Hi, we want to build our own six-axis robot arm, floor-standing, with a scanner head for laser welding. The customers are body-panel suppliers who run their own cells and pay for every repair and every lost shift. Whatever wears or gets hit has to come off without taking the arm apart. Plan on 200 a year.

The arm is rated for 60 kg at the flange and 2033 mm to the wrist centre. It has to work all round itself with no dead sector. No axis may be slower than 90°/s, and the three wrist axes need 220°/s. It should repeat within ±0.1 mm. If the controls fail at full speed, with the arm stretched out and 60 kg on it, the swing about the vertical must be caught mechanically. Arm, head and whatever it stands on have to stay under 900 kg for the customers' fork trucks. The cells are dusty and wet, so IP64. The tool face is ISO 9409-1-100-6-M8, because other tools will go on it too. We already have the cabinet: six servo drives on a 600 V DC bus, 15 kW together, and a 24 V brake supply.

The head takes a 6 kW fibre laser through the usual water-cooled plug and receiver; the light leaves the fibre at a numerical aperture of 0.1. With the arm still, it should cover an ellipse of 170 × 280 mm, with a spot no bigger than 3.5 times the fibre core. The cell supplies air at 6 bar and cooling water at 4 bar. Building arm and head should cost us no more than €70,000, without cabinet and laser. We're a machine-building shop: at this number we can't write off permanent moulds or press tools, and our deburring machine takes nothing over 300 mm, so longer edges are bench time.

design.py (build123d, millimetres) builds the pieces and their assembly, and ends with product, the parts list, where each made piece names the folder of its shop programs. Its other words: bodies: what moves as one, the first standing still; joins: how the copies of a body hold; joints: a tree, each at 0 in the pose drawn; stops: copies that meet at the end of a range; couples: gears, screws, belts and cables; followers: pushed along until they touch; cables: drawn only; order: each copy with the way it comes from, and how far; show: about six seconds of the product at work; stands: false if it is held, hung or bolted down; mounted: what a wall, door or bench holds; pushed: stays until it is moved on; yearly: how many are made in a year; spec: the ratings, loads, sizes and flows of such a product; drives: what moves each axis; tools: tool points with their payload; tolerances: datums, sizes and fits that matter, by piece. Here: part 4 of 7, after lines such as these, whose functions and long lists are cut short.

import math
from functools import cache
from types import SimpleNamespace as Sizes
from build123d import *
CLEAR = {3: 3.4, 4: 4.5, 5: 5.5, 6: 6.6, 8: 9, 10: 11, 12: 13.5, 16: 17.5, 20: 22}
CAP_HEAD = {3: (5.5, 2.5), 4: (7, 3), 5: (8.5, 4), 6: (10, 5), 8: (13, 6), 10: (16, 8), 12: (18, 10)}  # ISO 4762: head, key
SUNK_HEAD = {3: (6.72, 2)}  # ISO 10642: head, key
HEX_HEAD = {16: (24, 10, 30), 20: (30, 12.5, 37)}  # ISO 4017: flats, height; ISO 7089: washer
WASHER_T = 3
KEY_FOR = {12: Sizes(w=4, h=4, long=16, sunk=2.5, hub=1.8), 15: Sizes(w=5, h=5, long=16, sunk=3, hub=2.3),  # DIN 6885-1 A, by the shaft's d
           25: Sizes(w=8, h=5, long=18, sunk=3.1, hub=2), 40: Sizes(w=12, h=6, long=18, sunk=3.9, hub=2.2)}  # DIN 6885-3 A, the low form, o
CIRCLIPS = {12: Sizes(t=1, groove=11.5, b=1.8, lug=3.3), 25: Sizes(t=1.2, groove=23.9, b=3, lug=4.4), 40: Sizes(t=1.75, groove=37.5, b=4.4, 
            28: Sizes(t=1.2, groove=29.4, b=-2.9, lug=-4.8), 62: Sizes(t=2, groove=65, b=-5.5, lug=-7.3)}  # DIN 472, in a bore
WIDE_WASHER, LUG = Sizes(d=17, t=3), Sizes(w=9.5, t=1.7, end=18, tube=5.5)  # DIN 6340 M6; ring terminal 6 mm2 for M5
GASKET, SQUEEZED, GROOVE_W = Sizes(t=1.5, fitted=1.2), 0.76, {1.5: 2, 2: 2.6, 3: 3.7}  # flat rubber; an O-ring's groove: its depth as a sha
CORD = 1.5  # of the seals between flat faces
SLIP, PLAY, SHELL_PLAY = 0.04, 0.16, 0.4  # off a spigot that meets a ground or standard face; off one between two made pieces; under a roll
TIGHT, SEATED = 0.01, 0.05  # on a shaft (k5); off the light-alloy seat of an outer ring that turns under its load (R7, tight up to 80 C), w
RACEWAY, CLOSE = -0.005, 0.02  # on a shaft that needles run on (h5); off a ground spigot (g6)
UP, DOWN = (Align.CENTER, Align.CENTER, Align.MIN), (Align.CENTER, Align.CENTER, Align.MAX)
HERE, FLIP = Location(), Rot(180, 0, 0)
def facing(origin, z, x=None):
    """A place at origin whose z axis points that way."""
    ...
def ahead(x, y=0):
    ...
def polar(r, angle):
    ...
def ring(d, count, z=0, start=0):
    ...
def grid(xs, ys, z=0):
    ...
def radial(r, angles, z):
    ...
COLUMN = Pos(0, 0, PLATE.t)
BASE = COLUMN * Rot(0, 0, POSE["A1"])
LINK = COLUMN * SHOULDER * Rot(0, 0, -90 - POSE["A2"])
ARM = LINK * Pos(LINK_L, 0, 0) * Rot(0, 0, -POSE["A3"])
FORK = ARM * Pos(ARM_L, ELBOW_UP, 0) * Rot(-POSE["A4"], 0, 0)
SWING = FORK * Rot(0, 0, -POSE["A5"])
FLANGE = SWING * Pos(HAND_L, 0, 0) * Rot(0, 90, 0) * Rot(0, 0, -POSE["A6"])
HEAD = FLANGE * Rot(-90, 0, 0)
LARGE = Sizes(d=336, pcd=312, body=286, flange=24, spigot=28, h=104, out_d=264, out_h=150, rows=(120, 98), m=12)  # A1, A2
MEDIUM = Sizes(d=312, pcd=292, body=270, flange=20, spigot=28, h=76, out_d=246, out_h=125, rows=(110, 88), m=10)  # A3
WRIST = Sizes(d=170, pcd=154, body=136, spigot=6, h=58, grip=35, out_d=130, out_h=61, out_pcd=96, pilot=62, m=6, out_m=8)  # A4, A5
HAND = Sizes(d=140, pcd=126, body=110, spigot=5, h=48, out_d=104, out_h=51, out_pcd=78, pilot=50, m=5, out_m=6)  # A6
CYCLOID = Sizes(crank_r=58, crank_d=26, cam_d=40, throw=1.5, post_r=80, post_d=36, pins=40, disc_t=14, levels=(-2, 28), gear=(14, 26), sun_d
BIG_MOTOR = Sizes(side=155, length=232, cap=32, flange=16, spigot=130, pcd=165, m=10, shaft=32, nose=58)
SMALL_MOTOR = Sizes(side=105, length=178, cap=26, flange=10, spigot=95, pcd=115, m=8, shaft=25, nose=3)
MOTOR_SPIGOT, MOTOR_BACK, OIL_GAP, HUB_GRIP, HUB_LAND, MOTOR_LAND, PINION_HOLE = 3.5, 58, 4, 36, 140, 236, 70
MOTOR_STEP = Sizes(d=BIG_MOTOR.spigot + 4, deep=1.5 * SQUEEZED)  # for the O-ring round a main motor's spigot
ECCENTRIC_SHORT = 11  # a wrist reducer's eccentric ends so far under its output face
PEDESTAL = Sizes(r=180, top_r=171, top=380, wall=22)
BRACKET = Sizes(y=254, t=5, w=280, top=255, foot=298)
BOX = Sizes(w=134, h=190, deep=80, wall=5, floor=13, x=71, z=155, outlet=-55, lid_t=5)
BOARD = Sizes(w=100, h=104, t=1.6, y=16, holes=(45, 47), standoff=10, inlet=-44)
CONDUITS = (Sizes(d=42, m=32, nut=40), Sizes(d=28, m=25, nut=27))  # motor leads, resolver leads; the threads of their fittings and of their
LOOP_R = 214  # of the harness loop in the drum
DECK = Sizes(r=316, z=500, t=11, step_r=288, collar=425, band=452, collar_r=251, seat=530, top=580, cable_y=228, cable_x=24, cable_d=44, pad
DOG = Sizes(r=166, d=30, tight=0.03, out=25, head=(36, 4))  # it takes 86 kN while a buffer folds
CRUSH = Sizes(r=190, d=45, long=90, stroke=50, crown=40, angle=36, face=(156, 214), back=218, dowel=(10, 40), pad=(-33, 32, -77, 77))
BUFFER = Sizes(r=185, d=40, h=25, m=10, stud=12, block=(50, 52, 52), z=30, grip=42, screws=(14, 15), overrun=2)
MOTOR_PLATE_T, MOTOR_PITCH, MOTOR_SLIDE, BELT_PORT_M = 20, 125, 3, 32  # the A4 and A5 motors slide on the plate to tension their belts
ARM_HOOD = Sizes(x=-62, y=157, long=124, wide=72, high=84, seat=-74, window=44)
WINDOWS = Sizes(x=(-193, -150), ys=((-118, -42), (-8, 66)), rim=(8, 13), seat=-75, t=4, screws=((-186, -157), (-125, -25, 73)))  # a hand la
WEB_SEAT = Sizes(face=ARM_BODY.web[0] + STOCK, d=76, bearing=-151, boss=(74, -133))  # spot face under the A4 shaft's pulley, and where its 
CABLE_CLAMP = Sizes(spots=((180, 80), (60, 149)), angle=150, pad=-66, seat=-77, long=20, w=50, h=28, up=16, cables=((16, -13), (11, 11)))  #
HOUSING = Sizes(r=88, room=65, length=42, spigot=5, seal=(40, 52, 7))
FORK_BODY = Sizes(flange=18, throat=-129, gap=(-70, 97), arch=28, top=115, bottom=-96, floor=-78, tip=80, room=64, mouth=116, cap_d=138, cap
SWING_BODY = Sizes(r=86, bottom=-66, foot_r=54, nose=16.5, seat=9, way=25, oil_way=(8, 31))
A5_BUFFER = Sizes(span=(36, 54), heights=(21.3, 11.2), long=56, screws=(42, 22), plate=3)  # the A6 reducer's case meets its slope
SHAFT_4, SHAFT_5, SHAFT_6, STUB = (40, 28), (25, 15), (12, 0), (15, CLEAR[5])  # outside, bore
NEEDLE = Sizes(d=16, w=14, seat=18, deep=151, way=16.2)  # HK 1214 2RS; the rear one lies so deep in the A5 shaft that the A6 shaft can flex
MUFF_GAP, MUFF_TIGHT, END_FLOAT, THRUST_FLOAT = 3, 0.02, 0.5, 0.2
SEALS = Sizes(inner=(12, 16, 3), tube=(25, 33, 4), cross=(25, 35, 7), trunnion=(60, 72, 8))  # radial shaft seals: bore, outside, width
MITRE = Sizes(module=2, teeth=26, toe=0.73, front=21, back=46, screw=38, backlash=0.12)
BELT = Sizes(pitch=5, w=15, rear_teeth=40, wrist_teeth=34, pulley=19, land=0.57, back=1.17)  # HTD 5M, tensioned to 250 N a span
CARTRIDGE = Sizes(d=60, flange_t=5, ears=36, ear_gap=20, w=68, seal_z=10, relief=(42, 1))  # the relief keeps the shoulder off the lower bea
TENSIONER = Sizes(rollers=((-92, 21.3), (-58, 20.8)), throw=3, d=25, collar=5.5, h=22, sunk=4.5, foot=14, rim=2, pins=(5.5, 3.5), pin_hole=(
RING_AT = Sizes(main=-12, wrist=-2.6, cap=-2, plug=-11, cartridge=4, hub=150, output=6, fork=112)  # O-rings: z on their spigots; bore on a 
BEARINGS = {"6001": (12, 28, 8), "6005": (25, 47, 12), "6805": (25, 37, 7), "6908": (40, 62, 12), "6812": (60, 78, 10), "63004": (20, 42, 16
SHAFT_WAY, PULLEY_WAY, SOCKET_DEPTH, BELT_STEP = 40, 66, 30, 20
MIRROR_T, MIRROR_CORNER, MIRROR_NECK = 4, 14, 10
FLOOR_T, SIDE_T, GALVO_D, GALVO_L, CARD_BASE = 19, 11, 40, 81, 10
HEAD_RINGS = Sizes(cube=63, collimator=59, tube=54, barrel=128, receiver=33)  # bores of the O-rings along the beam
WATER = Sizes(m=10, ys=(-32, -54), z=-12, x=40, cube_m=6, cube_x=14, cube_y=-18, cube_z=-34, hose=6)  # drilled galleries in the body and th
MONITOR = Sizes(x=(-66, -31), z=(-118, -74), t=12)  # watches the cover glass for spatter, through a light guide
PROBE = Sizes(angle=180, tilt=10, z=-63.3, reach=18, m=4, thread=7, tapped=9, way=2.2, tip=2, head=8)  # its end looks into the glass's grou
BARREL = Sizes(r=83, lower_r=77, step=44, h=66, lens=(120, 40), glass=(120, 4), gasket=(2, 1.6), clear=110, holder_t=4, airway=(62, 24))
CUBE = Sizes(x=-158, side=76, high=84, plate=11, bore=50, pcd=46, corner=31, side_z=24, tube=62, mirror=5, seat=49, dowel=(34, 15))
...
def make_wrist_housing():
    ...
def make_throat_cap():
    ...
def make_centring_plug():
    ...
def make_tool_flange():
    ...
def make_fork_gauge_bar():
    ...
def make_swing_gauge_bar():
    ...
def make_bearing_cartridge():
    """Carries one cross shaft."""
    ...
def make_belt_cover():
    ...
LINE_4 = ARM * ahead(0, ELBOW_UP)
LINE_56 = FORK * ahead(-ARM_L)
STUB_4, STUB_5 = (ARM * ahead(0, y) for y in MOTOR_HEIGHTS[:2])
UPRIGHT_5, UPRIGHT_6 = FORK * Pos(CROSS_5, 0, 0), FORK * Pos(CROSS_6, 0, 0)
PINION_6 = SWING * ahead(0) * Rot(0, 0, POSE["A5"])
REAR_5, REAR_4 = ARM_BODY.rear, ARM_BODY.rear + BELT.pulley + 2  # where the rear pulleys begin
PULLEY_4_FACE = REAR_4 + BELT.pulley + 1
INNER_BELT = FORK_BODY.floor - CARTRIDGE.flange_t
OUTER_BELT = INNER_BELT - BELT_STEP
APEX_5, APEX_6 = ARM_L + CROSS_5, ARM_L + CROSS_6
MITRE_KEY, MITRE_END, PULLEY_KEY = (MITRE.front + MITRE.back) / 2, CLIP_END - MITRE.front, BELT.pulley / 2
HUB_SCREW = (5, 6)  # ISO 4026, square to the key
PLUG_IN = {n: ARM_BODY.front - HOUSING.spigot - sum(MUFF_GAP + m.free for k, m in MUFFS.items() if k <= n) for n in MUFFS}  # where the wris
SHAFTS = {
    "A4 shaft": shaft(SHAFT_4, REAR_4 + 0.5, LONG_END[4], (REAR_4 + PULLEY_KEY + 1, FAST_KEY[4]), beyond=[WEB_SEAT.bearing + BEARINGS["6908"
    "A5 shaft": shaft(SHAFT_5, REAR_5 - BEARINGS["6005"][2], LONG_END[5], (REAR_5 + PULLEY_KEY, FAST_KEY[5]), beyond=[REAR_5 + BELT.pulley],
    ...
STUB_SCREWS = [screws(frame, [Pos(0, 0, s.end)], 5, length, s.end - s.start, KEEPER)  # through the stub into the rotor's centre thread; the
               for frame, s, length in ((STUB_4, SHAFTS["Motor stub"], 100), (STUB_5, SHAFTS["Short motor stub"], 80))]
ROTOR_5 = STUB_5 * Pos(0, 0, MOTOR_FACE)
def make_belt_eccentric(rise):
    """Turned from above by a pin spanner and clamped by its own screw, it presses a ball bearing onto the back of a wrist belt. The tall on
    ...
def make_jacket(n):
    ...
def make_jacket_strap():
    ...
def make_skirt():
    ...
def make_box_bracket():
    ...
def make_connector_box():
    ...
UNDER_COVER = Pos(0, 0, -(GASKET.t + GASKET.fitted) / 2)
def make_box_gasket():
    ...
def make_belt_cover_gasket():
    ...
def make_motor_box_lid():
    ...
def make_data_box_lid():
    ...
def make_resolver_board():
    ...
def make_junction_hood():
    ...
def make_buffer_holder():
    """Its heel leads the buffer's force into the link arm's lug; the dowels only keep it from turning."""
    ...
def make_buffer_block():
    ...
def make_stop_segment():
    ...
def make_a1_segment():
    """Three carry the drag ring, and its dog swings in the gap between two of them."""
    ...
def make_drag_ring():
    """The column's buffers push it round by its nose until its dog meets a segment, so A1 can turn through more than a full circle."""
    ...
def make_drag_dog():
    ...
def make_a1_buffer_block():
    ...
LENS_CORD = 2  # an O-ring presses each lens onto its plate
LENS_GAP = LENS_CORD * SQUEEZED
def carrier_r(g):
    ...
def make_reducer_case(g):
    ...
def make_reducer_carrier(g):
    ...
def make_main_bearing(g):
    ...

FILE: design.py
@cache
def make_lip_seal(bore_d, d, w):
    """Lip and rubber jacket are drawn free, into the shaft and the bore; the oil is on its +z side."""
    r, wall = bore_d / 2, min(1.5, (d - bore_d) / 8)
    return turned([(r - wall / 2, w / 2), (r + wall, 0), (d / 2 + 0.12, 0), (d / 2 + 0.12, w), (d / 2 - wall, w), (d / 2 - wall, wall), (r + 1.7 * wall, wall), (r + 1.3 * wall, w - 1), (r + 0.02, w - 1)])


def make_cycloid_disc(g):
    c = CYCLOID
    r = g.body / 2 - 26 - c.throw - 0.3
    with BuildPart() as disc:
        with BuildSketch():
            Circle(r)
            with PolarLocations(r + 4, c.pins - 1):
                Circle(4 + 2 * c.throw, mode=Mode.SUBTRACT)
            Circle(c.sleeve / 2 + 4, mode=Mode.SUBTRACT)
            with PolarLocations(c.crank_r, 3):
                Circle(c.cam_d / 2 + 0.03, mode=Mode.SUBTRACT)
            with PolarLocations(c.post_r, 3, 60):
                Circle(c.post_d / 2 + 3, mode=Mode.SUBTRACT)
        extrude(amount=c.disc_t)
    return disc.part


@cache
def make_crank():
    """A crank of a main reducer, with its two eccentrics and, between them, its spur wheel."""
    c = CYCLOID
    with BuildPart() as crank:
        add(sleeve(c.crank_d, 0, c.bearings[0], c.bearings[1] + c.bearing_w))
        add(sleeve(2 * c.crank_r - c.sun_d - 1, 0, *c.gear))
        with Locations(*DISCS):
            Cylinder(c.cam_d / 2, c.disc_t, align=UP)
    return crank.part


DISCS = [Pos(side * CYCLOID.throw, 0, z) for side, z in zip((1, -1), CYCLOID.levels)]


def make_input_gear(length):
    """Slides onto the motor's keyed shaft and is drawn home by a centre screw; z = 0 is the motor's face."""
    m, c, r = BIG_MOTOR, CYCLOID, (BIG_MOTOR.shaft + SLIP) / 2
    with BuildPart() as gear:
        add(turned([(m.shaft / 2 + 1, 8), (c.sleeve / 2, 8), (c.sleeve / 2, m.nose + 10), (c.sun_d / 2, m.nose + 10), (c.sun_d / 2, length), (0, length), (0, m.nose), (r, m.nose), (r, 9)]))
        clearance_holes(GEAR_SCREWS[0], BIG_MOTORS[0], sunk=length)
        cut(block(0, m.shaft / 2 + 3.3, -5, 5, 8, m.nose))
    return gear.part


# ---- Bought: compact cycloidal reducers of the wrist
def keyed_bore(d, z0, z1):
    cut(sleeve(d, 0, z0, z1))
    cut(block(0, d / 2 + KEY_FOR[d].hub, -KEY_FOR[d].w / 2, KEY_FOR[d].w / 2, z0, z1))


def hub_screw_place(bore_d, z):
    return facing((0, (bore_d + TIGHT) / 2 + HUB_SCREW[1], z), (0, 1, 0))


def make_wrist_case(g):
    spigot, inner = (g.body - SLIP) / 2, g.out_d / 2
    with BuildPart() as case:
        add(turned([(g.pilot / 2 - 4.97, -g.spigot), (spigot - 0.5, -g.spigot), (spigot, 0.5 - g.spigot), *ring_groove(g.body, spigot, RING_AT.wrist), (spigot, 0), (g.d / 2, 0), (g.d / 2, g.h - 8),
                    (g.d / 2 - 5, g.h), (inner + 0.5, g.h), (inner + 0.5, g.h - 10), (inner + 2, g.h - 10), (inner + 2, g.h - 24), (inner - 3, g.h - 24), (inner - 3, 0), (g.pilot / 2 - 4.97, 0)]))
        clearance_holes(*((CASE_5, GEAR_5) if g is WRIST else (CASE_6, GEAR_6)), sunk=g.h)
    return case.part


def make_wrist_bearing(g):
    return sleeve(g.out_d + 4, g.out_d - 16, g.h - 24, g.h - 10)


def make_wrist_output(g):
    r, hole = g.out_d / 2, g.pilot / 2 - 4.97
    with BuildPart() as output:
        add(turned([(hole, g.h - 28), (r - 5, g.h - 28), (r - 5, g.h - 24.05), (r - 8.03, g.h - 24.05), (r - 8.03, g.h - 9.95), (r, g.h - 9.95), (r, g.out_h), (g.pilot / 2, g.out_h),
                    (g.pilot / 2, g.out_h - 5), (hole, g.out_h - 5)]))
        with Locations(*ring(g.out_pcd - 6, 6, 1)):  # drive pins through the discs
            Cylinder(4, g.h - 29, align=UP)
        face_groove(g.pilot + RING_AT.output, g.out_h, 2)
        tapped_holes(*((HUB_5, OUT_5) if g is WRIST else (HUB_6, OUT_6)))
    return output.part


def make_wrist_disc(g):
    r = g.out_d / 2 - 4.5
    with BuildPart() as disc:
        with BuildSketch():
            Circle(r)
            with PolarLocations(r + 2, 30):
                Circle(4, mode=Mode.SUBTRACT)
            Circle(g.pilot / 2 - 2.5, mode=Mode.SUBTRACT)
            with PolarLocations(g.out_pcd / 2 - 3, 6):
                Circle(5.03, mode=Mode.SUBTRACT)
        extrude(amount=(g.h - 31) / 2)
    return disc.part


def wrist_discs(g):
    return [Pos(1, 0, 1), Pos(-1, 0, 1 + (g.h - 30) / 2)]


def make_wrist_input(g, bore_d):
    """Its two cams with their rollers, which lie shut in between case and output, are drawn as one collar."""
    with BuildPart() as hub:
        add(sleeve(g.pilot - 10, 0, -g.spigot, g.out_h - ECCENTRIC_SHORT))
        add(sleeve(g.pilot - 7.2, 0, THRUST_FLOAT, g.h - 28 - THRUST_FLOAT))
        keyed_bore(bore_d, -10, g.out_h)
    return hub.part


# ---- Bought: servo motors with brake and resolver
def motor_insides(m):
    room = round(0.42 * m.side)
    return Sizes(room=room, gap=round(0.6 * room), winding=(-round(0.58 * m.length), -28), brake=(m.cap + 16 - m.length, -round(0.62 * m.length)), bearings=(-18, m.cap - m.length), bearing_d=m.shaft + 26)


def motor_sockets(m):
    """Where the power socket and the resolver socket stand."""
    return [facing((m.side / 2, y, m.cap - m.length + z), (1, 0, 0), (0, 0, 1)) for y, z in ((0, 62), (0, 16))]


def make_motor_case(m):
    i, back, spigot = motor_insides(m), m.cap - m.length, (m.spigot - SLIP) / 2
    with BuildPart() as case:
        with BuildSketch():
            RectangleRounded(m.side, m.side, m.side / 12)
        extrude(amount=-m.flange)
        with BuildSketch():
            Rectangle(m.side, m.side)
            with Locations(*ring(m.pcd + 2 * m.m + 22, 4, 0, 45)):  # channels to the flange screws
                RectangleRounded(2 * m.m + 34, 2 * m.m + 34, 10, mode=Mode.SUBTRACT)
        extrude(amount=back)
        with BuildSketch(Plane.XY.offset(back)):
            RegularPolygon(0.38 * m.side, 8, major_radius=False, rotation=22.5)
        extrude(amount=m.cap, dir=(0, 0, -1), taper=10)
        add(turned([(0, 0), (spigot, 0), (spigot, MOTOR_SPIGOT - 0.5), (spigot - 0.5, MOTOR_SPIGOT), (0, MOTOR_SPIGOT)]))
        cut(sleeve(2 * i.room, 0, back + 14, -22))
        cut(sleeve(i.bearing_d, 0, 4 - m.length, -6))
        cut(sleeve(m.shaft + 1, 0, -10, 10))
        cut(sleeve(CLEAR[m.m], 0, -m.flange, 0), *ring(m.pcd, 4, 0, 45))
    return case.part


def make_motor_stator(m):
    i = motor_insides(m)
    return sleeve(2 * i.room, 2 * i.gap + 1.5, *i.winding)


def make_motor_brake(m):
    i = motor_insides(m)
    return sleeve(2 * i.room, m.shaft + 13, *i.brake)


def make_motor_bearing(m):
    return sleeve(motor_insides(m).bearing_d, m.shaft + 0.08, 0, 12)


def make_motor_resolver(m):
    return sleeve(motor_insides(m).bearing_d, m.shaft + 1, 6 - m.length, m.cap - m.length - 4)


def make_motor_rotor(m, socket=STUB[0]):
    i, r = motor_insides(m), (m.shaft + TIGHT) / 2
    front, rear = i.bearings[0] - 0.05, i.bearings[1] + 12.05
    with BuildPart() as rotor:
        add(turned([(0, 7 - m.length), (r, 7 - m.length), (r, rear), (r + 5, rear), (r + 5, i.winding[0] + 8), (i.gap, i.winding[0] + 8), (i.gap, i.winding[1] - 8), (r + 5, i.winding[1] - 8), (r + 5, front),
                    (r, front), (r, m.nose - 1), (r - 1, m.nose), (0, m.nose)]))
        if m is BIG_MOTOR:
            add(block(0, m.shaft / 2 + 3, -5, 5, 12, m.nose - 4))  # key, 10 x 8
            tapped_holes(GEAR_SCREWS[0], BIG_MOTORS[0])
        else:
            keyed_bore(socket, m.nose - SOCKET_DEPTH, m.nose)
            if socket == STUB[0]:
                tapped_holes(STUB_SCREWS[1], ROTOR_5)
    return rotor.part


SOCKET_MOUTH = facing((16, 0, 26), (1, 0, 0))


@cache
def make_motor_socket():
    """Angled M23 socket that swivels on the motor."""
    with BuildPart() as socket:
        Cylinder(13, 14, align=UP)
        add(block(-14, 16, -13, 13, 13, 39))
        chamfer(socket.edges().filter_by(Axis.X).group_by(Axis.Z)[-1], 5)
        add(SOCKET_MOUTH * sleeve(23, 0, 0, 10))
    return socket.part


@cache
def make_motor_plug():
    return turned([(0, 10), (11.5, 10), (11.5, 0), (13.5, 0), (13.5, 16), (11, 17), (11, 42), (12, 42), (12, 50), (8, 54), (0, 54)])


# ---- Bought: transmission parts
@cache
def make_bearing(name, inner):
    """The row of balls is drawn as a rib of the outer ring that runs in the inner ring's groove."""
    bore_d, d, w = BEARINGS[name]
    race, ball = round(bore_d + 0.32 * (d - bore_d), 1) / 2, w / 4

    def raceway(gap):
        return [(race + gap, 0), (race + gap, w / 2 - ball), (race + gap - ball / 2, w / 2), (race + gap, w / 2 + ball), (race + gap, w)]

    return turned([(bore_d / 2, 0), *raceway(0), (bore_d / 2, w)] if inner else [(d / 2, 0), *raceway(0.05), (d / 2, w)])


@cache
def make_needle_bearing(shaft_d, d, w):
    """The drawn cup, free, with its needles as one sleeve."""
    return sleeve(d + 0.04, shaft_d + 0.03, 0, w)


@cache
def make_end_cover():
    """Keeps the oil from the belts; its rubber jacket is drawn free."""
    r = NEEDLE.d / 2 + 0.25
    return turned([(0, 0), (r, 0, -0.5), (r, 4), (r - 1.5, 4), (r - 1.5, 1.5), (0, 1.5)])


@cache
def make_mitre_gear(bore_d):
    """Straight bevel gear for 1 : 1; the cones' apex is the origin."""
    m, r, hub = MITRE.module, MITRE.module * MITRE.teeth / 2, bore_d / 2 + 6
    cone, alpha = r * math.sqrt(2), math.radians(20)

    def heel(height, scale=1):
        return scale * (r + height / math.sqrt(2)), scale * (height / math.sqrt(2) - r)

    def flank(height, side, scale):
        press = math.acos(min(1, cone * math.cos(alpha) / (cone + height)))
        angle = (math.pi * m / 2 + MITRE.backlash) / (2 * cone) - math.tan(alpha) + alpha + math.tan(press) - press
        x, z = heel((cone + height) * math.cos(angle) - cone, scale)
        return x, side * scale * (cone + height) * math.sin(angle), z

    def gap(scale):
        left, right = ([flank(h * m, side, scale) for h in (-1.25, 0, 1.2)] for side in (1, -1))
        return Wire([Edge.make_three_point_arc(*left), Edge.make_line(left[2], right[2]), Edge.make_three_point_arc(*right[::-1]), Edge.make_line(right[0], left[0])])

    with BuildPart() as gear:
        add(turned([(0, -MITRE.front), (heel(-2 * m, MITRE.toe)[0], -MITRE.front), heel(m, MITRE.toe), heel(m), heel(-2.5 * m), (hub, heel(-2.5 * m)[1]), (hub, 1 - MITRE.back),
                    (bore_d / 2 + 1.9, 1 - MITRE.back), (bore_d / 2 + 1.9, -MITRE.back), (0, -MITRE.back)]))
        with PolarLocations(0, MITRE.teeth):
            add(Solid.make_loft([gap(MITRE.toe - 0.08), gap(1.08)], ruled=True), mode=Mode.SUBTRACT)
        keyed_bore(bore_d, -MITRE.back, 0)
        if bore_d == SHAFT_6[0]:
            cut(sleeve(HUB_SCREW[0], 0, -8, 2), hub_screw_place(bore_d, -MITRE.screw))
    return gear.part


@cache
def make_pulley(teeth, bore_d, flanged):
    r = teeth * BELT.pitch / (2 * math.pi) - BELT.land
    with BuildPart() as pulley:
        add(turned([(0, 0), (bore_d / 2 + 1.9, 0), (bore_d / 2 + 1.9, 1), (r, 1), (r, BELT.pulley), (0, BELT.pulley)]))
        with BuildSketch():
            with PolarLocations(r, teeth):
                SlotOverall(4.4, 3.3)
        extrude(amount=BELT.pulley, mode=Mode.SUBTRACT)
        for z in (1, BELT.pulley - 1) * flanged:
            add(sleeve(2 * r + 6, 0, z, z + 1))
        cut(sleeve(HUB_SCREW[0], 0, -8, 30), hub_screw_place(bore_d, PULLEY_KEY))
        keyed_bore(bore_d, 0, BELT.pulley)
    return pulley.part


def make_belt(teeth, centres, *rollers):
    """Round two like pulleys, at the origin and at x = centres, and under the rollers on its back."""
    r = teeth * BELT.pitch / (2 * math.pi)
    wheels = [(Vector(), r), (Vector(centres, 0), r), *[(Vector(p.X, p.Y), -BEARINGS["63004"][1] / 2 - BELT.back) for p in rollers]]
    pairs = list(zip(wheels, wheels[1:] + wheels[:1]))
    outward = [Vector(polar(1, math.degrees(math.atan2((b - a).Y, (b - a).X) - math.asin((rb - ra) / (b - a).length)) - 90)) for (a, ra), (b, rb) in pairs]

    def line(height):
        edges = []
        for ((a, ra), (b, rb)), out, onward in zip(pairs, outward, outward[1:] + outward[:1]):
            span = Edge.make_line(a + out * (ra + height), b + out * (rb + height))
            edges += [span, Edge.make_tangent_arc(span @ 1, span % 1, b + onward * (rb + height))]
        return edges

    def under(s, depth):
        s %= sum(lengths)
        for edge, length in zip(pitch_line, lengths):
            if s <= length:
                return edge @ (s / length) + Vector(0, 0, depth).cross(edge % (s / length))
            s -= length

    pitch_line, tooth = line(0), [(-1.6, 0), (-0.8, 1.8), (0.8, 1.8), (1.6, 0)]
    lengths = [edge.length for edge in pitch_line]
    inside = [under((k + teeth / 4 % 1) * BELT.pitch + u, BELT.land + h) for k in range(round(sum(lengths) / BELT.pitch)) for u, h in tooth]
    with BuildPart() as belt:
        extrude(Pos(0, 0, 2.5) * Face(Wire(line(BELT.back)), [Wire.make_polygon(inside)]), amount=BELT.w, dir=(0, 0, 1))
    return belt.part


# ---- Bought: fasteners
@cache
def make_cap_screw(m, length):
    head, key = CAP_HEAD[m]
    with BuildPart() as screw:
        add(turned([(0, -length), (m / 2 - 0.4, -length), (m / 2, 0.4 - length), (m / 2, 0), (head / 2, 0), (head / 2, 0.9 * m), (head / 2 - 0.1 * m, m), (0, m)]))
        with BuildSketch(Plane.XY.offset(m)):
            RegularPolygon(key / 2, 6, major_radius=False)
        extrude(amount=-0.55 * m, mode=Mode.SUBTRACT)
    return screw.part


@cache
def make_sunk_screw(m, length):
    with BuildPart() as screw:
        add(turned([(0, -length), (m / 2 - 0.3, -length), (m / 2, 0.3 - length), (m / 2, 0), (0, 0)]))
        add(countersink(m))
        with BuildSketch():
            RegularPolygon(SUNK_HEAD[m][1] / 2, 6, major_radius=False)
        extrude(amount=-0.4 * m, mode=Mode.SUBTRACT)
    return screw.part


@cache
def make_hex_bolt(m, length):
    flats, height, _ = HEX_HEAD[m]
    with BuildPart() as bolt:
        with BuildSketch():
            RegularPolygon(flats / 2, 6, major_radius=False)
        extrude(amount=height)
        add(turned([(0, 0), (flats, 0), (flats / 2, height), (0, height)]), mode=Mode.INTERSECT)
        add(turned([(0, -length), (m / 2 - 0.6, -length), (m / 2, 0.6 - length), (m / 2, 0), (0, 0)]))
    return bolt.part


@cache
def make_washer(m):
    return sleeve(HEX_HEAD[m][2], m + 1, 0, WASHER_T)


@cache
def make_set_screw(m, length):
    with BuildPart() as screw:
        add(turned([(0, -length), (m / 2 - 0.6, -length), (m / 2, 0.6 - length), (m / 2, 0), (0, 0)]))
        with BuildSketch():
            RegularPolygon(m / 4, 6, major_radius=False)
        extrude(amount=-0.4 * length, mode=Mode.SUBTRACT)
    return screw.part


@cache
def make_standoff():
    with BuildPart() as standoff:
        with BuildSketch():
            RegularPolygon(2.75, 6, major_radius=False)
        extrude(amount=BOARD.standoff)
        Cylinder(1.5, 6, align=DOWN)
        cut(sleeve(3, 0, BOARD.standoff - 7, BOARD.standoff))
    return standoff.part


@cache
def make_o_ring(bore_d, cord):
    return Torus((bore_d + cord) / 2, cord / 2)


def make_cord(line, cord):
    """A spliced round cord, drawn free in its groove."""
    path = Pos(-SQUEEZED * cord / 2 * line.face().normal_at()) * line.wire()
    with BuildPart() as seal:
        with BuildSketch(Plane(path @ 0, z_dir=path % 0)):
            Circle(cord / 2)
        sweep(path=path)
    return seal.part


@cache
def make_circlip(d):
    c = CIRCLIPS[d]
    gap = 0.95 * abs(c.lug)
    with BuildPart() as clip:
        add(sleeve(c.groove + 2 * c.lug, c.groove, 0, c.t))
        add(block(-1.5 * gap, 1.5 * gap, -d, 0, 0, c.t), mode=Mode.INTERSECT)
        add(sleeve(c.groove + 1.6 * c.b, c.groove, 0, c.t))
        cut(block(-gap / 2, gap / 2, -d, 0, 0, c.t))
        cut(sleeve(0.45 * gap, 0, 0, c.t), *grid((-gap, gap), [-math.sqrt((c.groove + c.lug) ** 2 / 4 - gap**2)]))
    return clip.part


@cache
def make_ring_terminal():
    with BuildPart() as lug:
        Cylinder(LUG.w / 2, LUG.t, align=UP)
        add(block(0, LUG.end - 6, -LUG.w / 2, LUG.w / 2, 0, LUG.t))
        add(Pos(0, 0, LUG.tube / 2 + 0.1) * ahead(0) * sleeve(LUG.tube, 0, LUG.end - 8, LUG.end))
        cut(sleeve(5.3, 0, 0, LUG.t))
    return lug.part


@cache
def make_dowel(d, length):
    r, end = d / 2, d / 10
    return turned([(0, 0), (r - end / 2, 0), (r, end), (r, length - end), (r - end / 2, length), (0, length)])


@cache
def make_rubber_buffer():
    return turned([(0, -BUFFER.stud), (BUFFER.m / 2, -BUFFER.stud), (BUFFER.m / 2, 0), (BUFFER.d / 2, 0), (BUFFER.d / 2, BUFFER.h, 3), (0, BUFFER.h)])


@cache
def make_crush_buffer():
    """A steel tube between a foot and a crowned cap. It folds once, and is then renewed."""
    with BuildPart() as buffer:
        with BuildSketch(Plane.XZ):
            with BuildLine():
                rim = CRUSH.long - CRUSH.crown + math.sqrt(CRUSH.crown**2 - CRUSH.d**2 / 4)
                Polyline((0, CRUSH.long), (0, -BUFFER.stud), (BUFFER.m / 2, -BUFFER.stud), (BUFFER.m / 2, 0), (CRUSH.d / 2, 0), (CRUSH.d / 2, rim))
                TangentArc((0, CRUSH.long), (CRUSH.d / 2, rim), tangent=(1, 0))
            make_face()
        revolve(axis=Axis.Z)
    return buffer.part


@cache
def make_wedge_buffer():
    (near, far), (high, low) = A5_BUFFER.span, A5_BUFFER.heights
    with BuildPart() as buffer:
        with BuildSketch(Plane.XZ):
            add(outline([(near, 0), (far, 0), (far, low, 1), (near, high, 1)]))
        extrude(amount=A5_BUFFER.long / 2, both=True)
        clearance_holes(A5_BUFFER_SCREWS[0], A5_BUFFERS[0], sunk=high)
    return buffer.part


@cache
def make_oil_plug():
    with BuildPart() as plug:
        add(turned([(0, -8), (4.5, -8), (5, -7.5), (5, 0), (7, 0), (7, 3), (0, 3)]))
        with BuildSketch(Plane.XY.offset(3)):
            RegularPolygon(2.5, 6, major_radius=False)
        extrude(amount=-5, mode=Mode.SUBTRACT)
    return plug.part


@cache
def make_gauge_cartridge(reach):
    """Its sprung pin is drawn back, as it is without the dial gauge."""
    with BuildPart() as gauge:
        with BuildSketch():
            RegularPolygon(7, 6, major_radius=False)
        extrude(amount=5)
        add(turned([(0, -reach), (1.5, 1.5 - reach), (1.5, 5 - reach), (3.2, 5 - reach), (3.2, -GAUGES.length), (4, -GAUGES.length), (4, 0), (6.5, 0), (6.5, 14, 2), (0, 14)]))
    return gauge.part


GLAND_THREAD = 8


def make_screw_cap(m):
    with BuildPart() as cap:
        add(turned([(0, -GLAND_THREAD), (m / 2, -GLAND_THREAD, -1), (m / 2, 0), (m / 2 + 3, 0), (m / 2 + 3, 6, 3), (0, 6)]))
        cut(block(m / 2, m, -m, m, 2, 6), HERE, Rot(0, 0, 180))
    return cap.part


# ---- Bought: harness fittings and connectors
ELBOW_REACH = round(BRACKET.y + BRACKET.t - math.sqrt(LOOP_R**2 - BOX.x**2)) + 8


@cache
def make_conduit_elbow():
    c = CONDUITS[0]
    with BuildPart() as elbow:
        add(turned([(0, -ELBOW_REACH - 24), (25, -ELBOW_REACH - 24, 20), (25, 0), (c.m / 2, 0), (c.m / 2, BOX.floor, -1), (0, BOX.floor)]))
        add(Pos(0, 0, -ELBOW_REACH) * Rot(0, 110, 0) * sleeve(c.d + 4, 0, 8, 36))
        cut(sleeve(c.m - 6, 0, -20, 20))
    return elbow.part


COUPLING, PLUG_FLOOR = (5, 17), 40  # of a harness socket: its flange and the end of its thread; where the conduit ends in its plug


def make_harness_socket(c):
    """Its contact insert, crimped to the forearm's leads, clips in from behind."""
    flange, end = COUPLING
    return turned([(0, -GLAND_THREAD), (c.m / 2, -GLAND_THREAD, -1), (c.m / 2, 0), (c.d / 2 + 6, 0), (c.d / 2 + 6, flange, -1), (c.nut / 2, flange), (c.nut / 2, end), (0, end)])


def make_conduit_plug(c):
    flange, end = COUPLING
    return turned([(0, end), (c.nut / 2, end), (c.nut / 2, flange), (c.d / 2 + 6, flange, -1), (c.d / 2 + 6, PLUG_FLOOR + 10, 3), (c.d / 2 + 0.5, PLUG_FLOOR + 10),
                   (c.d / 2 + 0.5, PLUG_FLOOR), (0, PLUG_FLOOR)])


CLAMP_UP = 36


def make_wear_ring():
    r = CONDUITS[0].d / 2
    return turned([(r + 0.2, -14), (r + 9, -14, 7), (r + 9, 14, 7), (r + 0.2, 14)])


@cache
def make_conduit_clamp(d, up=CLAMP_UP, lean=0):
    with BuildPart() as clamp:
        add(turned([(0, -HOLDER.stud), (4, -HOLDER.stud), (4, 0), (14, 0), (14, up - d / 2 - 3), (0, up - d / 2 - 3)]))
        eye = Pos(0, 0, up) * Rot(lean - 90, 0, 0)
        add(eye * sleeve(d + 14, 0, -11, 11))
        cut(sleeve(d + 2, 0, -20, 20), eye)
    return clamp.part


@cache
def make_cable_clamp():
    """Its two halves are drawn as one, closed on the cables."""
    c = CABLE_CLAMP
    with BuildPart() as clamp:
        Box(c.long, c.w, c.h, align=UP)
        fillet(clamp.edges().filter_by(Axis.X).group_by(Axis.Z)[-1], 6)
        for d, y in c.cables:
            cut(sleeve(d, 0, -c.long, c.long), facing((0, y, c.up), (1, 0, 0)))
        tapped_holes(CLAMP_SCREWS[0], CABLE_CLAMPS[0])
    return clamp.part


def make_harness_junction():
    with BuildPart() as junction:
        add(block(-54, 54, -22, 50, 0, 100))
        fillet(junction.edges().filter_by(lambda e: e.center().Z > 1), 10)
        add(block(-76, 76, -4, 32, 0, 8))
        clearance_holes(JUNCTION_SCREWS, JUNCTION)
    return junction.part


def make_lead_splitter():
    """Its soft neck is drawn free: it seals the window, and its barb catches behind the wall."""
    r = ARM_HOOD.window / 2
    with BuildPart() as splitter:
        add(turned([(0, -46), (r - 2, -46), (r - 0.5, -44), (r - 0.5, -20), (r + 0.8, -14), (r + 0.2, -13.4), (r + 0.2, 0), (0, 0)]))
        add(block(-26, 26, -24, 24, 0, 72))
    return splitter.part


def make_power_inlet():
    with BuildPart() as inlet:
        Box(45, 142, 5, align=UP)
        add(block(-21.5, 21.5, -60, 60, 5, 29))
        fillet(inlet.edges().filter_by(Axis.Z), 4)
        add(block(-17, 17, -54, 54, -14, 0))
        cut(block(-17.5, 17.5, -55.5, 55.5, 14, 29))
        clearance_holes(INLET_SCREWS, LIDS[0] * Pos(0, 0, BOX.lid_t))
    return inlet.part


def make_data_inlet():
    with BuildPart() as inlet:
        Box(26, 26, 3, align=UP)
        add(turned([(0, -12), (9.5, -12), (9.5, 3), (10.5, 3), (10.5, 20), (8, 20), (8, 8), (0, 8)]))
        clearance_holes(DATA_SCREWS, LIDS[1] * Pos(0, 0, BOX.lid_t))
    return inlet.part


# ---- Bought: parts of the scanner head
@cache
def make_galvo():
    """The origin is the middle of its nose."""
    return turned([(3.03, 0), (GALVO_D / 2 - 1, 0), (GALVO_D / 2, 1), (GALVO_D / 2, 65), (16, 65), (16, GALVO_L), (0, GALVO_L), (0, 58.05), (8.5, 58.05), (8.5, 12.95), (3.03, 12.95)])


def make_galvo_mirror(m):
    """The origin is the middle of the mirror's face."""
    nose = m.h / 2 + MIRROR_NECK
    with BuildPart() as mirror:
        with BuildSketch(Plane.XZ):
            RectangleRounded(m.w, m.h, MIRROR_CORNER)
        extrude(amount=MIRROR_T)
        add(turned([(0, m.h / 2 - 1.5), (3, m.h / 2 - 1.5), (3, nose + 13), (8, nose + 13), (8, nose + 58), (0, nose + 58)]))
    return mirror.part

def make_galvo_card():
    """Its power stages sit on an aluminium base, which lies on the cooled body."""
    top = CARD_BASE + BOARD.t
    with BuildPart() as card:
        Box(58, 68, top, align=UP)
        add(block(-24, 24, -18, 18, top, CARD_BASE + 9))
        cut(sleeve(3.2, 0, 0, top), *CARD_SPOTS)
    return card.part


def make_glass_monitor():
    with BuildPart() as monitor:
        extrude(rounded(*MONITOR.x, *MONITOR.z, 2), amount=MONITOR.t)
        chamfer(monitor.faces().sort_by(Axis.Z)[-1].edges(), 0.8)
        clearance_holes(MONITOR_SCREWS, FLOOR_EDGE)
    return monitor.part


def make_glass_probe():
    p = PROBE
    with BuildPart() as probe:
        with BuildSketch():
            RegularPolygon(3.5, 6, major_radius=False)
        extrude(amount=p.head / 2)
        add(turned([(0, 0.5 - p.reach), (p.tip / 2, 0.5 - p.reach), (p.tip / 2, -p.thread), (p.m / 2, -p.thread), (p.m / 2, p.head), (0, p.head)]))
    return probe.part


def make_thermal_switch():
    with BuildPart() as switch:
        with BuildSketch():
            RegularPolygon(5, 6, major_radius=False)
        extrude(amount=8)
        Cylinder(2, 4.5, align=DOWN)
    return switch.part


def make_lens(d, t):
    """A lens in its cell."""
    with BuildPart() as lens:
        with BuildSketch(Plane.XZ):
            with BuildLine():
                Polyline((d / 2 - 3, 0.4 * t), (d / 2 - 3, 0), (d / 2, 0), (d / 2, t), (0, t), (0, 0.1 * t))
                TangentArc((0, 0.1 * t), (d / 2 - 3, 0.4 * t), tangent=(1, 0))
            make_face()
        revolve(axis=Axis.Z)
    return lens.part


def make_bending_mirror():
    with BuildPart() as mirror:
        with BuildSketch():
            Ellipse(29, 22)
        extrude(amount=CUBE.mirror)
    return mirror.part


NIPPLES, NIPPLE_L = [facing((14, -20, 104), (-4, 0, -3)), facing((15, -9, 68), (0, 0, -1))], 22  # cooling water, out and in


def make_fibre_receiver():
    pilot, deep = COLLIMATOR.pilot
    with BuildPart() as receiver:
        Box(42, 42, 12, align=UP)
        fillet(receiver.edges().filter_by(Axis.Z), 4)
        add(turned([(0, 12), (15, 12), (15, 68), (20, 68), (20, 78), (18.5, 78), (18.5, 140), (0, 140)]))
        with Locations(*radial(17, (-110, -20), 106)):  # lock buttons
            Cylinder(6, 8, align=UP)
        with Locations(*NIPPLES):
            add(turned([(0, -5), (6, -5, 2), (6, 12), (4.5, 12), (4.5, NIPPLE_L), (0, NIPPLE_L)]))
        add(turned([(0, -deep), ((pilot - CLOSE) / 2, -deep, -0.5), ((pilot - CLOSE) / 2, 0), (0, 0)]))
        cut(sleeve(22, 0, -deep, 140))
        clearance_holes(FIBRE_SCREWS, FIBRE_PLACE)
    return receiver.part


FIBRE_PLUG_L = 275


def make_fibre_plug():
    tip = COLLIMATOR.focus + COLLIMATOR.lens[1] / 2 - COLLIMATOR.h
    return turned([(0, tip), (11, tip), (11, 140), (15.5, 140), (15.5, 229), (17, 229), (17, 244), (14.5, 244), (14, 258), (10.5, FIBRE_PLUG_L), (0, FIBRE_PLUG_L)])


@cache
def make_head_connector():
    return turned([(0, -SIDE_T - 6), (8, -SIDE_T - 6), (8, 0), (11, 0), (11, 8), (9.5, 8), (9.5, 24), (10.5, 24), (10.5, 40), (8.5, 40), (8.5, 62), (6, 68), (0, 68)])


@cache
def make_lamp():
    return turned([(0, -22), (8, -22), (8, 0), (10, 0), (10, 6, 4), (0, 6)])


def make_vent():
    with BuildPart() as vent:
        with BuildSketch():
            RegularPolygon(7.5, 6, major_radius=False)
        extrude(amount=12)
        add(turned([(0, -10), (5, -10), (5, 0), (6, 0), (6, 19), (8, 19), (8, 34, 5), (0, 34)]))
        cut(sleeve(5, 0, -10, 22))
    return vent.part


HOSE_SEAT = 22


@cache
def make_push_in(m, hose):
    r = max(m, hose) / 2 + 3
    with BuildPart() as fitting:
        with BuildSketch():
            RegularPolygon(r + 0.5, 6, major_radius=False)
        extrude(amount=10)
        add(turned([(0, -0.8 * m), (m / 2, -0.8 * m), (m / 2, 0), (r, 0), (r, HOSE_SEAT), (r - 1.5, HOSE_SEAT), (r - 1.5, 25), (r, 25), (r, 27), (0, 27)]))
        cut(turned([(0, -m), (0.3 * hose, -m), (0.3 * hose, HOSE_SEAT), (hose / 2, HOSE_SEAT), (hose / 2, 27), (0, 27)]))
    return fitting.part


@cache
def make_hose_coupling():
    """The hose is drawn right through it."""
    r = WATER.hose / 2
    return turned([(r, -15), (5, -15), (5, -10), (7, -10, -1), (7, 4, -1), (5.5, 4), (5.5, 15, -1), (r, 15)])


# ---- The screws, washers and dowels by name
SCREWS = {
    "Foot bolt": [FOOT_BOLTS], "Pad bolt": [PAD_BOLTS], "Jacket screw": [JACKET_SCREWS], "Skirt screw": [SKIRT_SCREWS], "Large case screw": [CASE_1, CASE_2], "A3 case screw": [CASE_3],
    "Stop screw": [STOP_SCREWS], "Outer hub screw": OUTER_ROWS, "Inner hub screw": INNER_ROWS, "Main motor screw": BIG_MOTOR_SCREWS, "Wrist motor screw": [SMALL_MOTOR_SCREWS[2], PLATE_SCREWS],
    "A4 case screw": [CASE_4], "Wrist housing screw": [UNIT_4], "A5 case screw": [CASE_5], "A6 case screw": [CASE_6], "Fork screw": [HUB_4, HUB_5], "Flange screw": [HUB_6], "Throat cap screw": [CAP_SCREWS],
    "Cartridge screw": CARTRIDGE_SCREWS, "Belt cover screw": [COVER_SCREWS], "Bracket screw": [BRACKET_SCREWS], "Box screw": BOX_SCREWS, "Lid screw": LID_SCREWS, "Inlet screw": [INLET_SCREWS],
    "Board screw": [DATA_SCREWS, BOARD_SCREWS], "Standoff": [BOARD_POSTS], "Junction screw": [JUNCTION_SCREWS], "Junction hood screw": [JUNCTION_HOOD_SCREWS],
    "Buffer screw": [HOLDER_SCREWS, *BLOCK_SCREWS], "Adapter screw": [ADAPTER_SCREWS], "Body screw": [BODY_SCREWS], "Front cover screw": [FRONT_SCREWS], "Plate screw": [SIDE_SCREWS, COLLIMATOR_SCREWS],
    "Hood screw": [HOOD_SCREWS], "Floor screw": [FLOOR_SCREWS, BARREL_SCREWS, HOOD_FOOT_SCREWS], "Glass holder screw": [GLASS_SCREWS], "Cube top screw": [CUBE_TOP_SCREWS], "Cube tie screw": [CUBE_TIE_SCREWS],
    "Beam tube screw": [TUBE_SCREWS], "Receiver screw": [FIBRE_SCREWS], "Guide screw": GUIDE_SCREWS, "Strut screw": STRUT_SCREWS, "Nozzle screw": NOZZLE_SCREWS,
    "Input gear screw": GEAR_SCREWS, "Sliding motor screw": SMALL_MOTOR_SCREWS[:2], "Tensioner screw": TENSIONER_SCREWS[:1], "Tall tensioner screw": TENSIONER_SCREWS[1:], "Strap screw": STRAP_SCREWS, "Earth screw": EARTH_SCREWS,
    "Driver screw": [CARD_SCREWS], "Edge screw": [EDGE_SCREWS, END_SCREW], "Monitor screw": [MONITOR_SCREWS], "Cube front screw": [CUBE_FRONT_SCREWS], "Keeper screw": [KEEPER_SCREWS], "Window screw": [WINDOW_SCREWS],
    "Segment screw": [SEGMENT_SCREWS], "Wedge buffer screw": A5_BUFFER_SCREWS, "Gauge bar screw": BAR_SCREWS, "Stub screw": STUB_SCREWS[:1], "Short stub screw": STUB_SCREWS[1:],
    "Retainer screw": [RETAINER_SCREWS], "Cable clamp screw": CLAMP_SCREWS,
}
WASHERS = {"Sealing washer": [HOOD_SCREWS, BARREL_SCREWS, *BOX_SCREWS, *CLAMP_SCREWS], "Keeper washer": [KEEPER_SCREWS, *STUB_SCREWS], "Fork washer": [HUB_4], "Outer hub washer": OUTER_ROWS[1:], "Inner hub washer": INNER_ROWS[1:]}
DOWELS = {"Optics dowel": [*TUBE_DOWELS, *CUBE_DOWELS, COLLIMATOR_DOWELS], "Head dowel": [HEAD_DOWELS], "Gauge bar dowel": BAR_DOWELS, "Holder dowel": [HOLDER_DOWELS], "Block dowel": BLOCK_DOWELS,
          "Segment dowel": SEGMENT_DOWELS, "Datum dowel": [DATUM_DOWELS], "Stop dowel": [STOP_DOWELS], "Wrist dowel": [WRIST_DOWEL], "Floor pin": [FLOOR_PIN]}


def screwed(name, make=make_cap_screw):
    return [place * Pos(0, 0, s.washer.t) * make(s.m, s.length) for s in SCREWS[name] for place in s.places]


def washers(name):
    return [place * sleeve(s.washer.d, s.washer.bore, 0, s.washer.t) for s in WASHERS[name] for place in s.places]


def pinned(name):
    return [place * Pos(0, 0, -s.pressed) * make_dowel(s.d, s.length) for s in DOWELS[name] for place in s.places]


# ---- Places of the parts that repeat
LARGE_GEARS, LARGE_OUTPUTS, WRIST_GEARS, WRIST_OUTPUTS = (GEAR_1, GEAR_2), (OUT_1, OUT_2), (GEAR_4, GEAR_5), (OUT_4, OUT_5)
CASE_TURNS = (0, 165)  # on A2 the case's pin holes lie toward the column
MAIN_SOCKETS, WRIST_SOCKETS = ([motor * s * Rot(0, 0, a) for motor, a in zip(motors, swivels) for s in motor_sockets(m)]
                               for motors, m, swivels in ((BIG_MOTORS, BIG_MOTOR, (-120, -90, -90)), (SMALL_MOTORS, SMALL_MOTOR, (-55, -55, 80))))
PLUGS = [s * SOCKET_MOUTH for s in MAIN_SOCKETS + WRIST_SOCKETS]
BALL_BEARINGS = {
    "6908": [LINE_4 * Pos(0, 0, WEB_SEAT.bearing)],
    "6005": [LINE_56 * Pos(0, 0, z - BEARINGS["6005"][2]) for z in (REAR_5, APEX_5 - MITRE.back)] + [c * Pos(0, 0, -CARTRIDGE.flange_t) for c in CARTRIDGES],
    "6001": [FORK * ahead(FORK_BODY.throat), PINION_6 * Pos(0, 0, MITRE.back), FORK * Pos(0, 0, PLUG_FOOT)],
    "6805": [c * Pos(0, 0, -MITRE.back - FORK_BODY.floor - BEARINGS["6805"][2]) for c in CARTRIDGES],
    "6812": [SWING * Pos(0, 0, SWING_BODY.bottom)],
    "63004": [place * Pos(0, 0, TENSIONER.collar + rise) for place, rise in zip(ECCENTRICS, ECCENTRIC_RISES)],
}
A5_FRONT, IDLER_FOOT = LINE_56 * Pos(0, 0, SHAFTS["A5 wrist shaft"].end), FORK * Pos(0, 0, SHAFTS["Cross shaft"].start)
NEEDLES = [LINE_56 * Pos(0, 0, SHAFTS["A5 shaft"].start + NEEDLE.deep - NEEDLE.w - 1), A5_FRONT * Pos(0, 0, -NEEDLE.seat), IDLER_FOOT * Pos(0, 0, 0.5), LINE_56 * Pos(0, 0, PLUG_IN[5] + 0.5)]
INNER_SEALS = [A5_FRONT * Pos(0, 0, -SEALS.inner[2] - 0.5), IDLER_FOOT * Pos(0, 0, NEEDLE.seat - SEALS.inner[2])]
INNER_PLANE, OUTER_PLANE = Pos(0, 0, INNER_BELT) * FLIP, Pos(0, 0, OUTER_BELT) * FLIP
PLANE_4, PLANE_5 = Pos(0, 0, PULLEY_4_FACE) * FLIP, Pos(0, 0, REAR_5)
BELT_5, BELT_6 = UPRIGHT_5 * OUTER_PLANE, UPRIGHT_6 * INNER_PLANE
PULLEYS = {  # teeth, bore, flanges, places: each belt has one plain pulley, over which it slides on
    "Motor pulley": (BELT.rear_teeth, STUB[0], False, [STUB_4 * PLANE_4, STUB_5 * PLANE_5]),
    "A4 shaft pulley": (BELT.rear_teeth, SHAFT_4[0], True, [LINE_4 * PLANE_4]),
    "A5 shaft pulley": (BELT.rear_teeth, SHAFT_5[0], True, [LINE_56 * PLANE_5]),
    "Cross shaft pulley": (BELT.wrist_teeth, SHAFT_5[0], True, [BELT_5, BELT_6]),
    "A6 idler pulley": (BELT.wrist_teeth, SHAFT_5[0], False, [FORK * INNER_PLANE]),
    "A5 input pulley": (BELT.wrist_teeth, SHAFT_6[0], False, [FORK * OUTER_PLANE]),
}
PINIONS = [LINE_56 * Pos(0, 0, APEX_6), PINION_6 * FLIP]
HUB_SCREWS = {**{f"{name}-{n}": place * hub_screw_place(bore_d, PULLEY_KEY) for name, (_, bore_d, _, places) in PULLEYS.items() for n, place in enumerate(places, 1)},
              **{f"Mitre pinion-{n}": place * hub_screw_place(SHAFT_6[0], -MITRE.screw) for n, place in enumerate(PINIONS, 1)}}


def round_spigot(d, cord, z, *places):
    return d - 2 * cord, cord, [place * Pos(0, 0, z) for place in places]


def under_face(bore_d, cord, *faces):
    return bore_d, cord, [place * Pos(0, 0, z - SQUEEZED * cord / 2) for place, z in faces]


O_RINGS = {  # bore, cord, places
    "Large case O-ring": round_spigot(LARGE.body, 2, RING_AT.main, *LARGE_GEARS),
    "A3 case O-ring": round_spigot(MEDIUM.body, 2, RING_AT.main, GEAR_3),
    "Hub O-ring": under_face(RING_AT.hub, 3, *[(place, g.out_h) for place, g in MAIN_OUTPUTS]),
    "Motor O-ring": under_face(BIG_MOTOR.spigot, 1.5, *[(place, MOTOR_STEP.deep) for place in BIG_MOTORS]),
    "Wrist case O-ring": round_spigot(WRIST.body, 1.5, RING_AT.wrist, *WRIST_GEARS),
    "Wrist output O-ring": under_face(WRIST.pilot + RING_AT.output, 2, *[(place, WRIST.out_h) for place in WRIST_OUTPUTS]),
    "Fork O-ring": under_face(RING_AT.fork, CORD, (FORK * ahead(FORK_REAR) * FLIP, 0)),
    "A6 case O-ring": round_spigot(HAND.body, 1.5, RING_AT.wrist, GEAR_6),
    "Flange O-ring": under_face(HAND.pilot + RING_AT.output, 2, (OUT_6, HAND.out_h)),
    "Throat cap O-ring": round_spigot(FORK_BODY.mouth, 1.5, RING_AT.cap, FORK * ahead(FORK_BODY.throat)),
    "Plug O-ring": round_spigot(WRIST.pilot, 1.5, FORK_BODY.top + RING_AT.plug, FORK),
    "Cartridge O-ring": round_spigot(CARTRIDGE.d, 1.5, RING_AT.cartridge, *CARTRIDGES),
    "Lens O-ring": under_face(BARREL.lens[0] - 2 * LENS_CORD - 1, LENS_CORD, (BARREL_PLACE, -BARREL.lens[1])),
    "Collimator O-ring": under_face(COLLIMATOR.lens[0] - 2 * LENS_CORD, LENS_CORD, (CUBE_TOP * ON_PLATE, COLLIMATOR.lens[1] + LENS_GAP)),
    "Receiver O-ring": under_face(HEAD_RINGS.receiver, CORD, (FIBRE_PLACE, 0)),
    "Cube O-ring": under_face(HEAD_RINGS.cube, CORD, (CUBE_TOP, 0), (CUBE_LEFT, 0), (CUBE_RIGHT, 0)),
    "Top plate O-ring": under_face(HEAD_RINGS.collimator, CORD, (CUBE_TOP, CUBE.plate)),
    "Tube O-ring": under_face(HEAD_RINGS.tube, CORD, (CUBE_RIGHT, CUBE.plate), (HEAD * BEAM_INLET, 0)),
    "Barrel O-ring": under_face(HEAD_RINGS.barrel, CORD, (BARREL_PLACE * FLIP, 0)),
}


def placed(table, make, name):
    *sizes, places = table[name]
    return [place * make(*sizes) for place in places]


WEAR_RING = COLUMN * facing((-294, -358, 672), (-0.03, -0.55, 0.83))

if __name__ == "__main__":
    large_case, large_carrier, large_disc, large_bearing = (make(LARGE) for make in (make_reducer_case, make_reducer_carrier, make_cycloid_disc, make_main_bearing))
    wrist_case, wrist_output, wrist_disc, wrist_bearing = (make(WRIST) for make in (make_wrist_case, make_wrist_output, make_wrist_disc, make_wrist_bearing))
    medium_disc, hand_disc = make_cycloid_disc(MEDIUM), make_wrist_disc(HAND)
    big_case, small_case, big_rotor, small_rotor = (make(m) for make in (make_motor_case, make_motor_rotor) for m in (BIG_MOTOR, SMALL_MOTOR))
    assembly = Compound(children=[
        BASE * make_floor_plate(),  # Floor plate-1
        BASE * make_base_frame(),  # Base frame-1
        BASE * make_jacket(2),  # Front jacket-1
        BASE * make_jacket(1),  # Rear jacket-1
        BASE * make_jacket(0),  # Side jacket-1
        *[place * make_jacket_strap() for place in STRAPS],  # Jacket strap
        BASE * make_box_bracket(),  # Box bracket-1
        *[place * make_connector_box() for place in BOXES],  # Connector box
        *[place * UNDER_COVER * make_box_gasket() for place in LIDS],  # Box gasket
        *[place * make_ring_terminal() for place in EARTHS],  # Earth terminal
        LIDS[0] * make_motor_box_lid(),  # Motor box lid-1
        LIDS[1] * make_data_box_lid(),  # Data box lid-1
        LIDS[0] * Pos(0, 0, BOX.lid_t) * make_power_inlet(),  # Motor cable connector-1
        LIDS[1] * Pos(0, 0, BOX.lid_t) * make_data_inlet(),  # Data cable connector-1
        BOARD_PLACE * make_resolver_board(),  # Resolver board-1
        *[box * Pos(0, BOX.outlet) * Rot(0, 0, a) * make_conduit_elbow() for box, a in zip(BOXES, (0, 180))],  # Conduit elbow
        COLUMN * make_column(),  # Column-1
        *[COLUMN * Rot(0, 0, a) * make_skirt() for a in (0, 180)],  # Skirt
        JUNCTION * make_harness_junction(),  # Harness junction-1
        DECK_CLAMP * make_conduit_clamp(CONDUITS[0].d),  # Conduit clamp-1
        *[place * make_conduit_clamp(CONDUITS[0].d, HOLDER.up, HOLDER.lean) for place in CONDUIT_HOLDERS[0]],  # Power conduit holder
        *[place * make_conduit_clamp(CONDUITS[1].d, HOLDER.up, HOLDER.lean) for place in CONDUIT_HOLDERS[1]],  # Data conduit holder
        WEAR_RING * make_wear_ring(),  # Wear ring-1
        *[place * make_oil_plug() for place in OIL_PLUGS],  # Oil plug
        GAUGES.places[0] * make_gauge_cartridge(GAUGE.long),  # Long gauge cartridge-1
        *[place * make_gauge_cartridge(GAUGE.reach) for place in GAUGES.places[1:]],  # Gauge cartridge
        GAUGE_BARS[0] * make_fork_gauge_bar(),  # Fork gauge bar-1
        GAUGE_BARS[1] * make_swing_gauge_bar(),  # Swing gauge bar-1
        *[place * make_a1_segment() for place in A1_SEGMENTS],  # A1 stop segment
        DRAG_RING * make_drag_ring(),  # Drag ring-1
        DRAG_RING * Pos(DOG.r, 0) * make_drag_dog(),  # Drag dog-1
        BUFFER_BLOCKS[2] * make_a1_buffer_block(),  # A1 buffer block-1

        *[BUFFER_BLOCKS[2] * seat * make_crush_buffer() for seat in CRUSH_SEATS],  # Crush buffer
        *[place * make_wedge_buffer() for place in A5_BUFFERS],  # Wedge buffer
        LINK * make_link_arm(),  # Link arm-1
        BUFFER_HOLDER * make_buffer_holder(),  # Buffer holder-1
        *[place * make_buffer_block() for place in BUFFER_BLOCKS[:2]],  # Buffer block
        *[place * make_rubber_buffer() for place in BUFFERS],  # Stop buffer
        ARM * make_forearm(),  # Forearm-1
        ARM * make_motor_plate(),  # Motor plate-1
        ARM * make_cord(PLATE_CORD, CORD),  # Motor plate seal-1
        WINDOW_COVER * make_window_cover(),  # Window cover-1
        ARM * Pos(0, 0, WINDOWS.seat) * UNDER_COVER * make_window_gasket(),  # Window gasket-1
        GEAR_3 * Pos(0, 0, MEDIUM.flange) * make_stop_segment(),  # Stop segment-1
        BELT_PORT * make_screw_cap(BELT_PORT_M),  # Port cap-1
        *[place * make_set_screw(8, 8) for place in ARM_SIDE_PLUGS],  # Blanking screw
        JUNCTION_HOOD * make_junction_hood(),  # Junction hood-1
        JUNCTION_HOOD * make_lead_splitter(),  # Lead splitter-1
        *[place * make_cable_clamp() for place in CABLE_CLAMPS],  # Cable clamp
        ARM_INLETS[0] * make_harness_socket(CONDUITS[0]),  # Power socket-1
        ARM_INLETS[0] * make_conduit_plug(CONDUITS[0]),  # Power conduit plug-1
        ARM_INLETS[1] * make_harness_socket(CONDUITS[1]),  # Data socket-1
        ARM_INLETS[1] * make_conduit_plug(CONDUITS[1]),  # Data conduit plug-1
        WRIST_FACE * make_wrist_housing(),  # Wrist housing-1
        WRIST_FACE * make_lip_seal(*HOUSING.seal),  # A4 shaft seal-1
        FORK * make_wrist_fork(),  # Wrist fork-1
        FORK * ahead(FORK_BODY.throat) * make_throat_cap(),  # Throat cap-1
        FORK * Pos(0, 0, FORK_BODY.top) * make_centring_plug(),  # Centring plug-1
        BELT_COVER * make_belt_cover(),  # Belt cover-1
        BELT_COVER * UNDER_COVER * make_belt_cover_gasket(),  # Belt cover gasket-1
        ECCENTRICS[0] * make_belt_eccentric(ECCENTRIC_RISES[0]),  # Belt eccentric-1
        ECCENTRICS[1] * make_belt_eccentric(ECCENTRIC_RISES[1]),  # Tall belt eccentric-1
        *[place * make_bearing_cartridge() for place in CARTRIDGES],  # Bearing cartridge
        SWING * make_swing_body(),  # Swing body-1
        SWING_FOOT * make_bearing_retainer(),  # Bearing retainer-1
        FLANGE * make_tool_flange(),  # Tool flange-1
        *[place * Rot(0, 0, a) * large_case for place, a in zip(LARGE_GEARS, CASE_TURNS)],  # Large reducer case
        *[place * large_carrier for place in LARGE_OUTPUTS],  # Large reducer carrier
        *[place * Pos(0, 0, z) * large_bearing for place in LARGE_GEARS for z in CYCLOID.bearings],  # Large reducer bearing
        *[place * level * large_disc for place in LARGE_OUTPUTS for level in DISCS],  # Large reducer disc
        *[place * Pos(0, 0, LARGE.h - 10) * make_lip_seal(2 * carrier_r(LARGE) + 12, LARGE.body - 28, 10) for place in LARGE_GEARS],  # Large reducer seal
        GEAR_3 * make_reducer_case(MEDIUM),  # A3 reducer case-1
        OUT_3 * make_reducer_carrier(MEDIUM),  # A3 reducer carrier-1
        *[GEAR_3 * Pos(0, 0, z) * make_main_bearing(MEDIUM) for z in CYCLOID.bearings],  # A3 reducer bearing
        *[OUT_3 * level * medium_disc for level in DISCS],  # A3 reducer disc
        GEAR_3 * Pos(0, 0, MEDIUM.h - 10) * make_lip_seal(2 * carrier_r(MEDIUM) + 12, MEDIUM.body - 28, 10),  # A3 reducer seal-1
        *[place * spot * make_crank() for place in LARGE_OUTPUTS for spot in ring(2 * CYCLOID.crank_r, 3)],  # Large reducer crank
        *[OUT_3 * spot * make_crank() for spot in ring(2 * CYCLOID.crank_r, 3)],  # A3 reducer crank
        BIG_MOTORS[0] * make_input_gear(DECK.top - PEDESTAL.top - CYCLOID.gear[0]),  # A1 input gear-1
        BIG_MOTORS[1] * make_input_gear(MOTOR_BACK + CYCLOID.gear[1]),  # A2 input gear-1
        BIG_MOTORS[2] * make_input_gear(MOTOR_BACK + CYCLOID.gear[1]),  # A3 input gear-1
        *[place * wrist_case for place in WRIST_GEARS],  # Wrist reducer case
        *[place * wrist_bearing for place in WRIST_GEARS],  # Wrist reducer bearing
        *[place * wrist_output for place in WRIST_OUTPUTS],  # Wrist reducer output
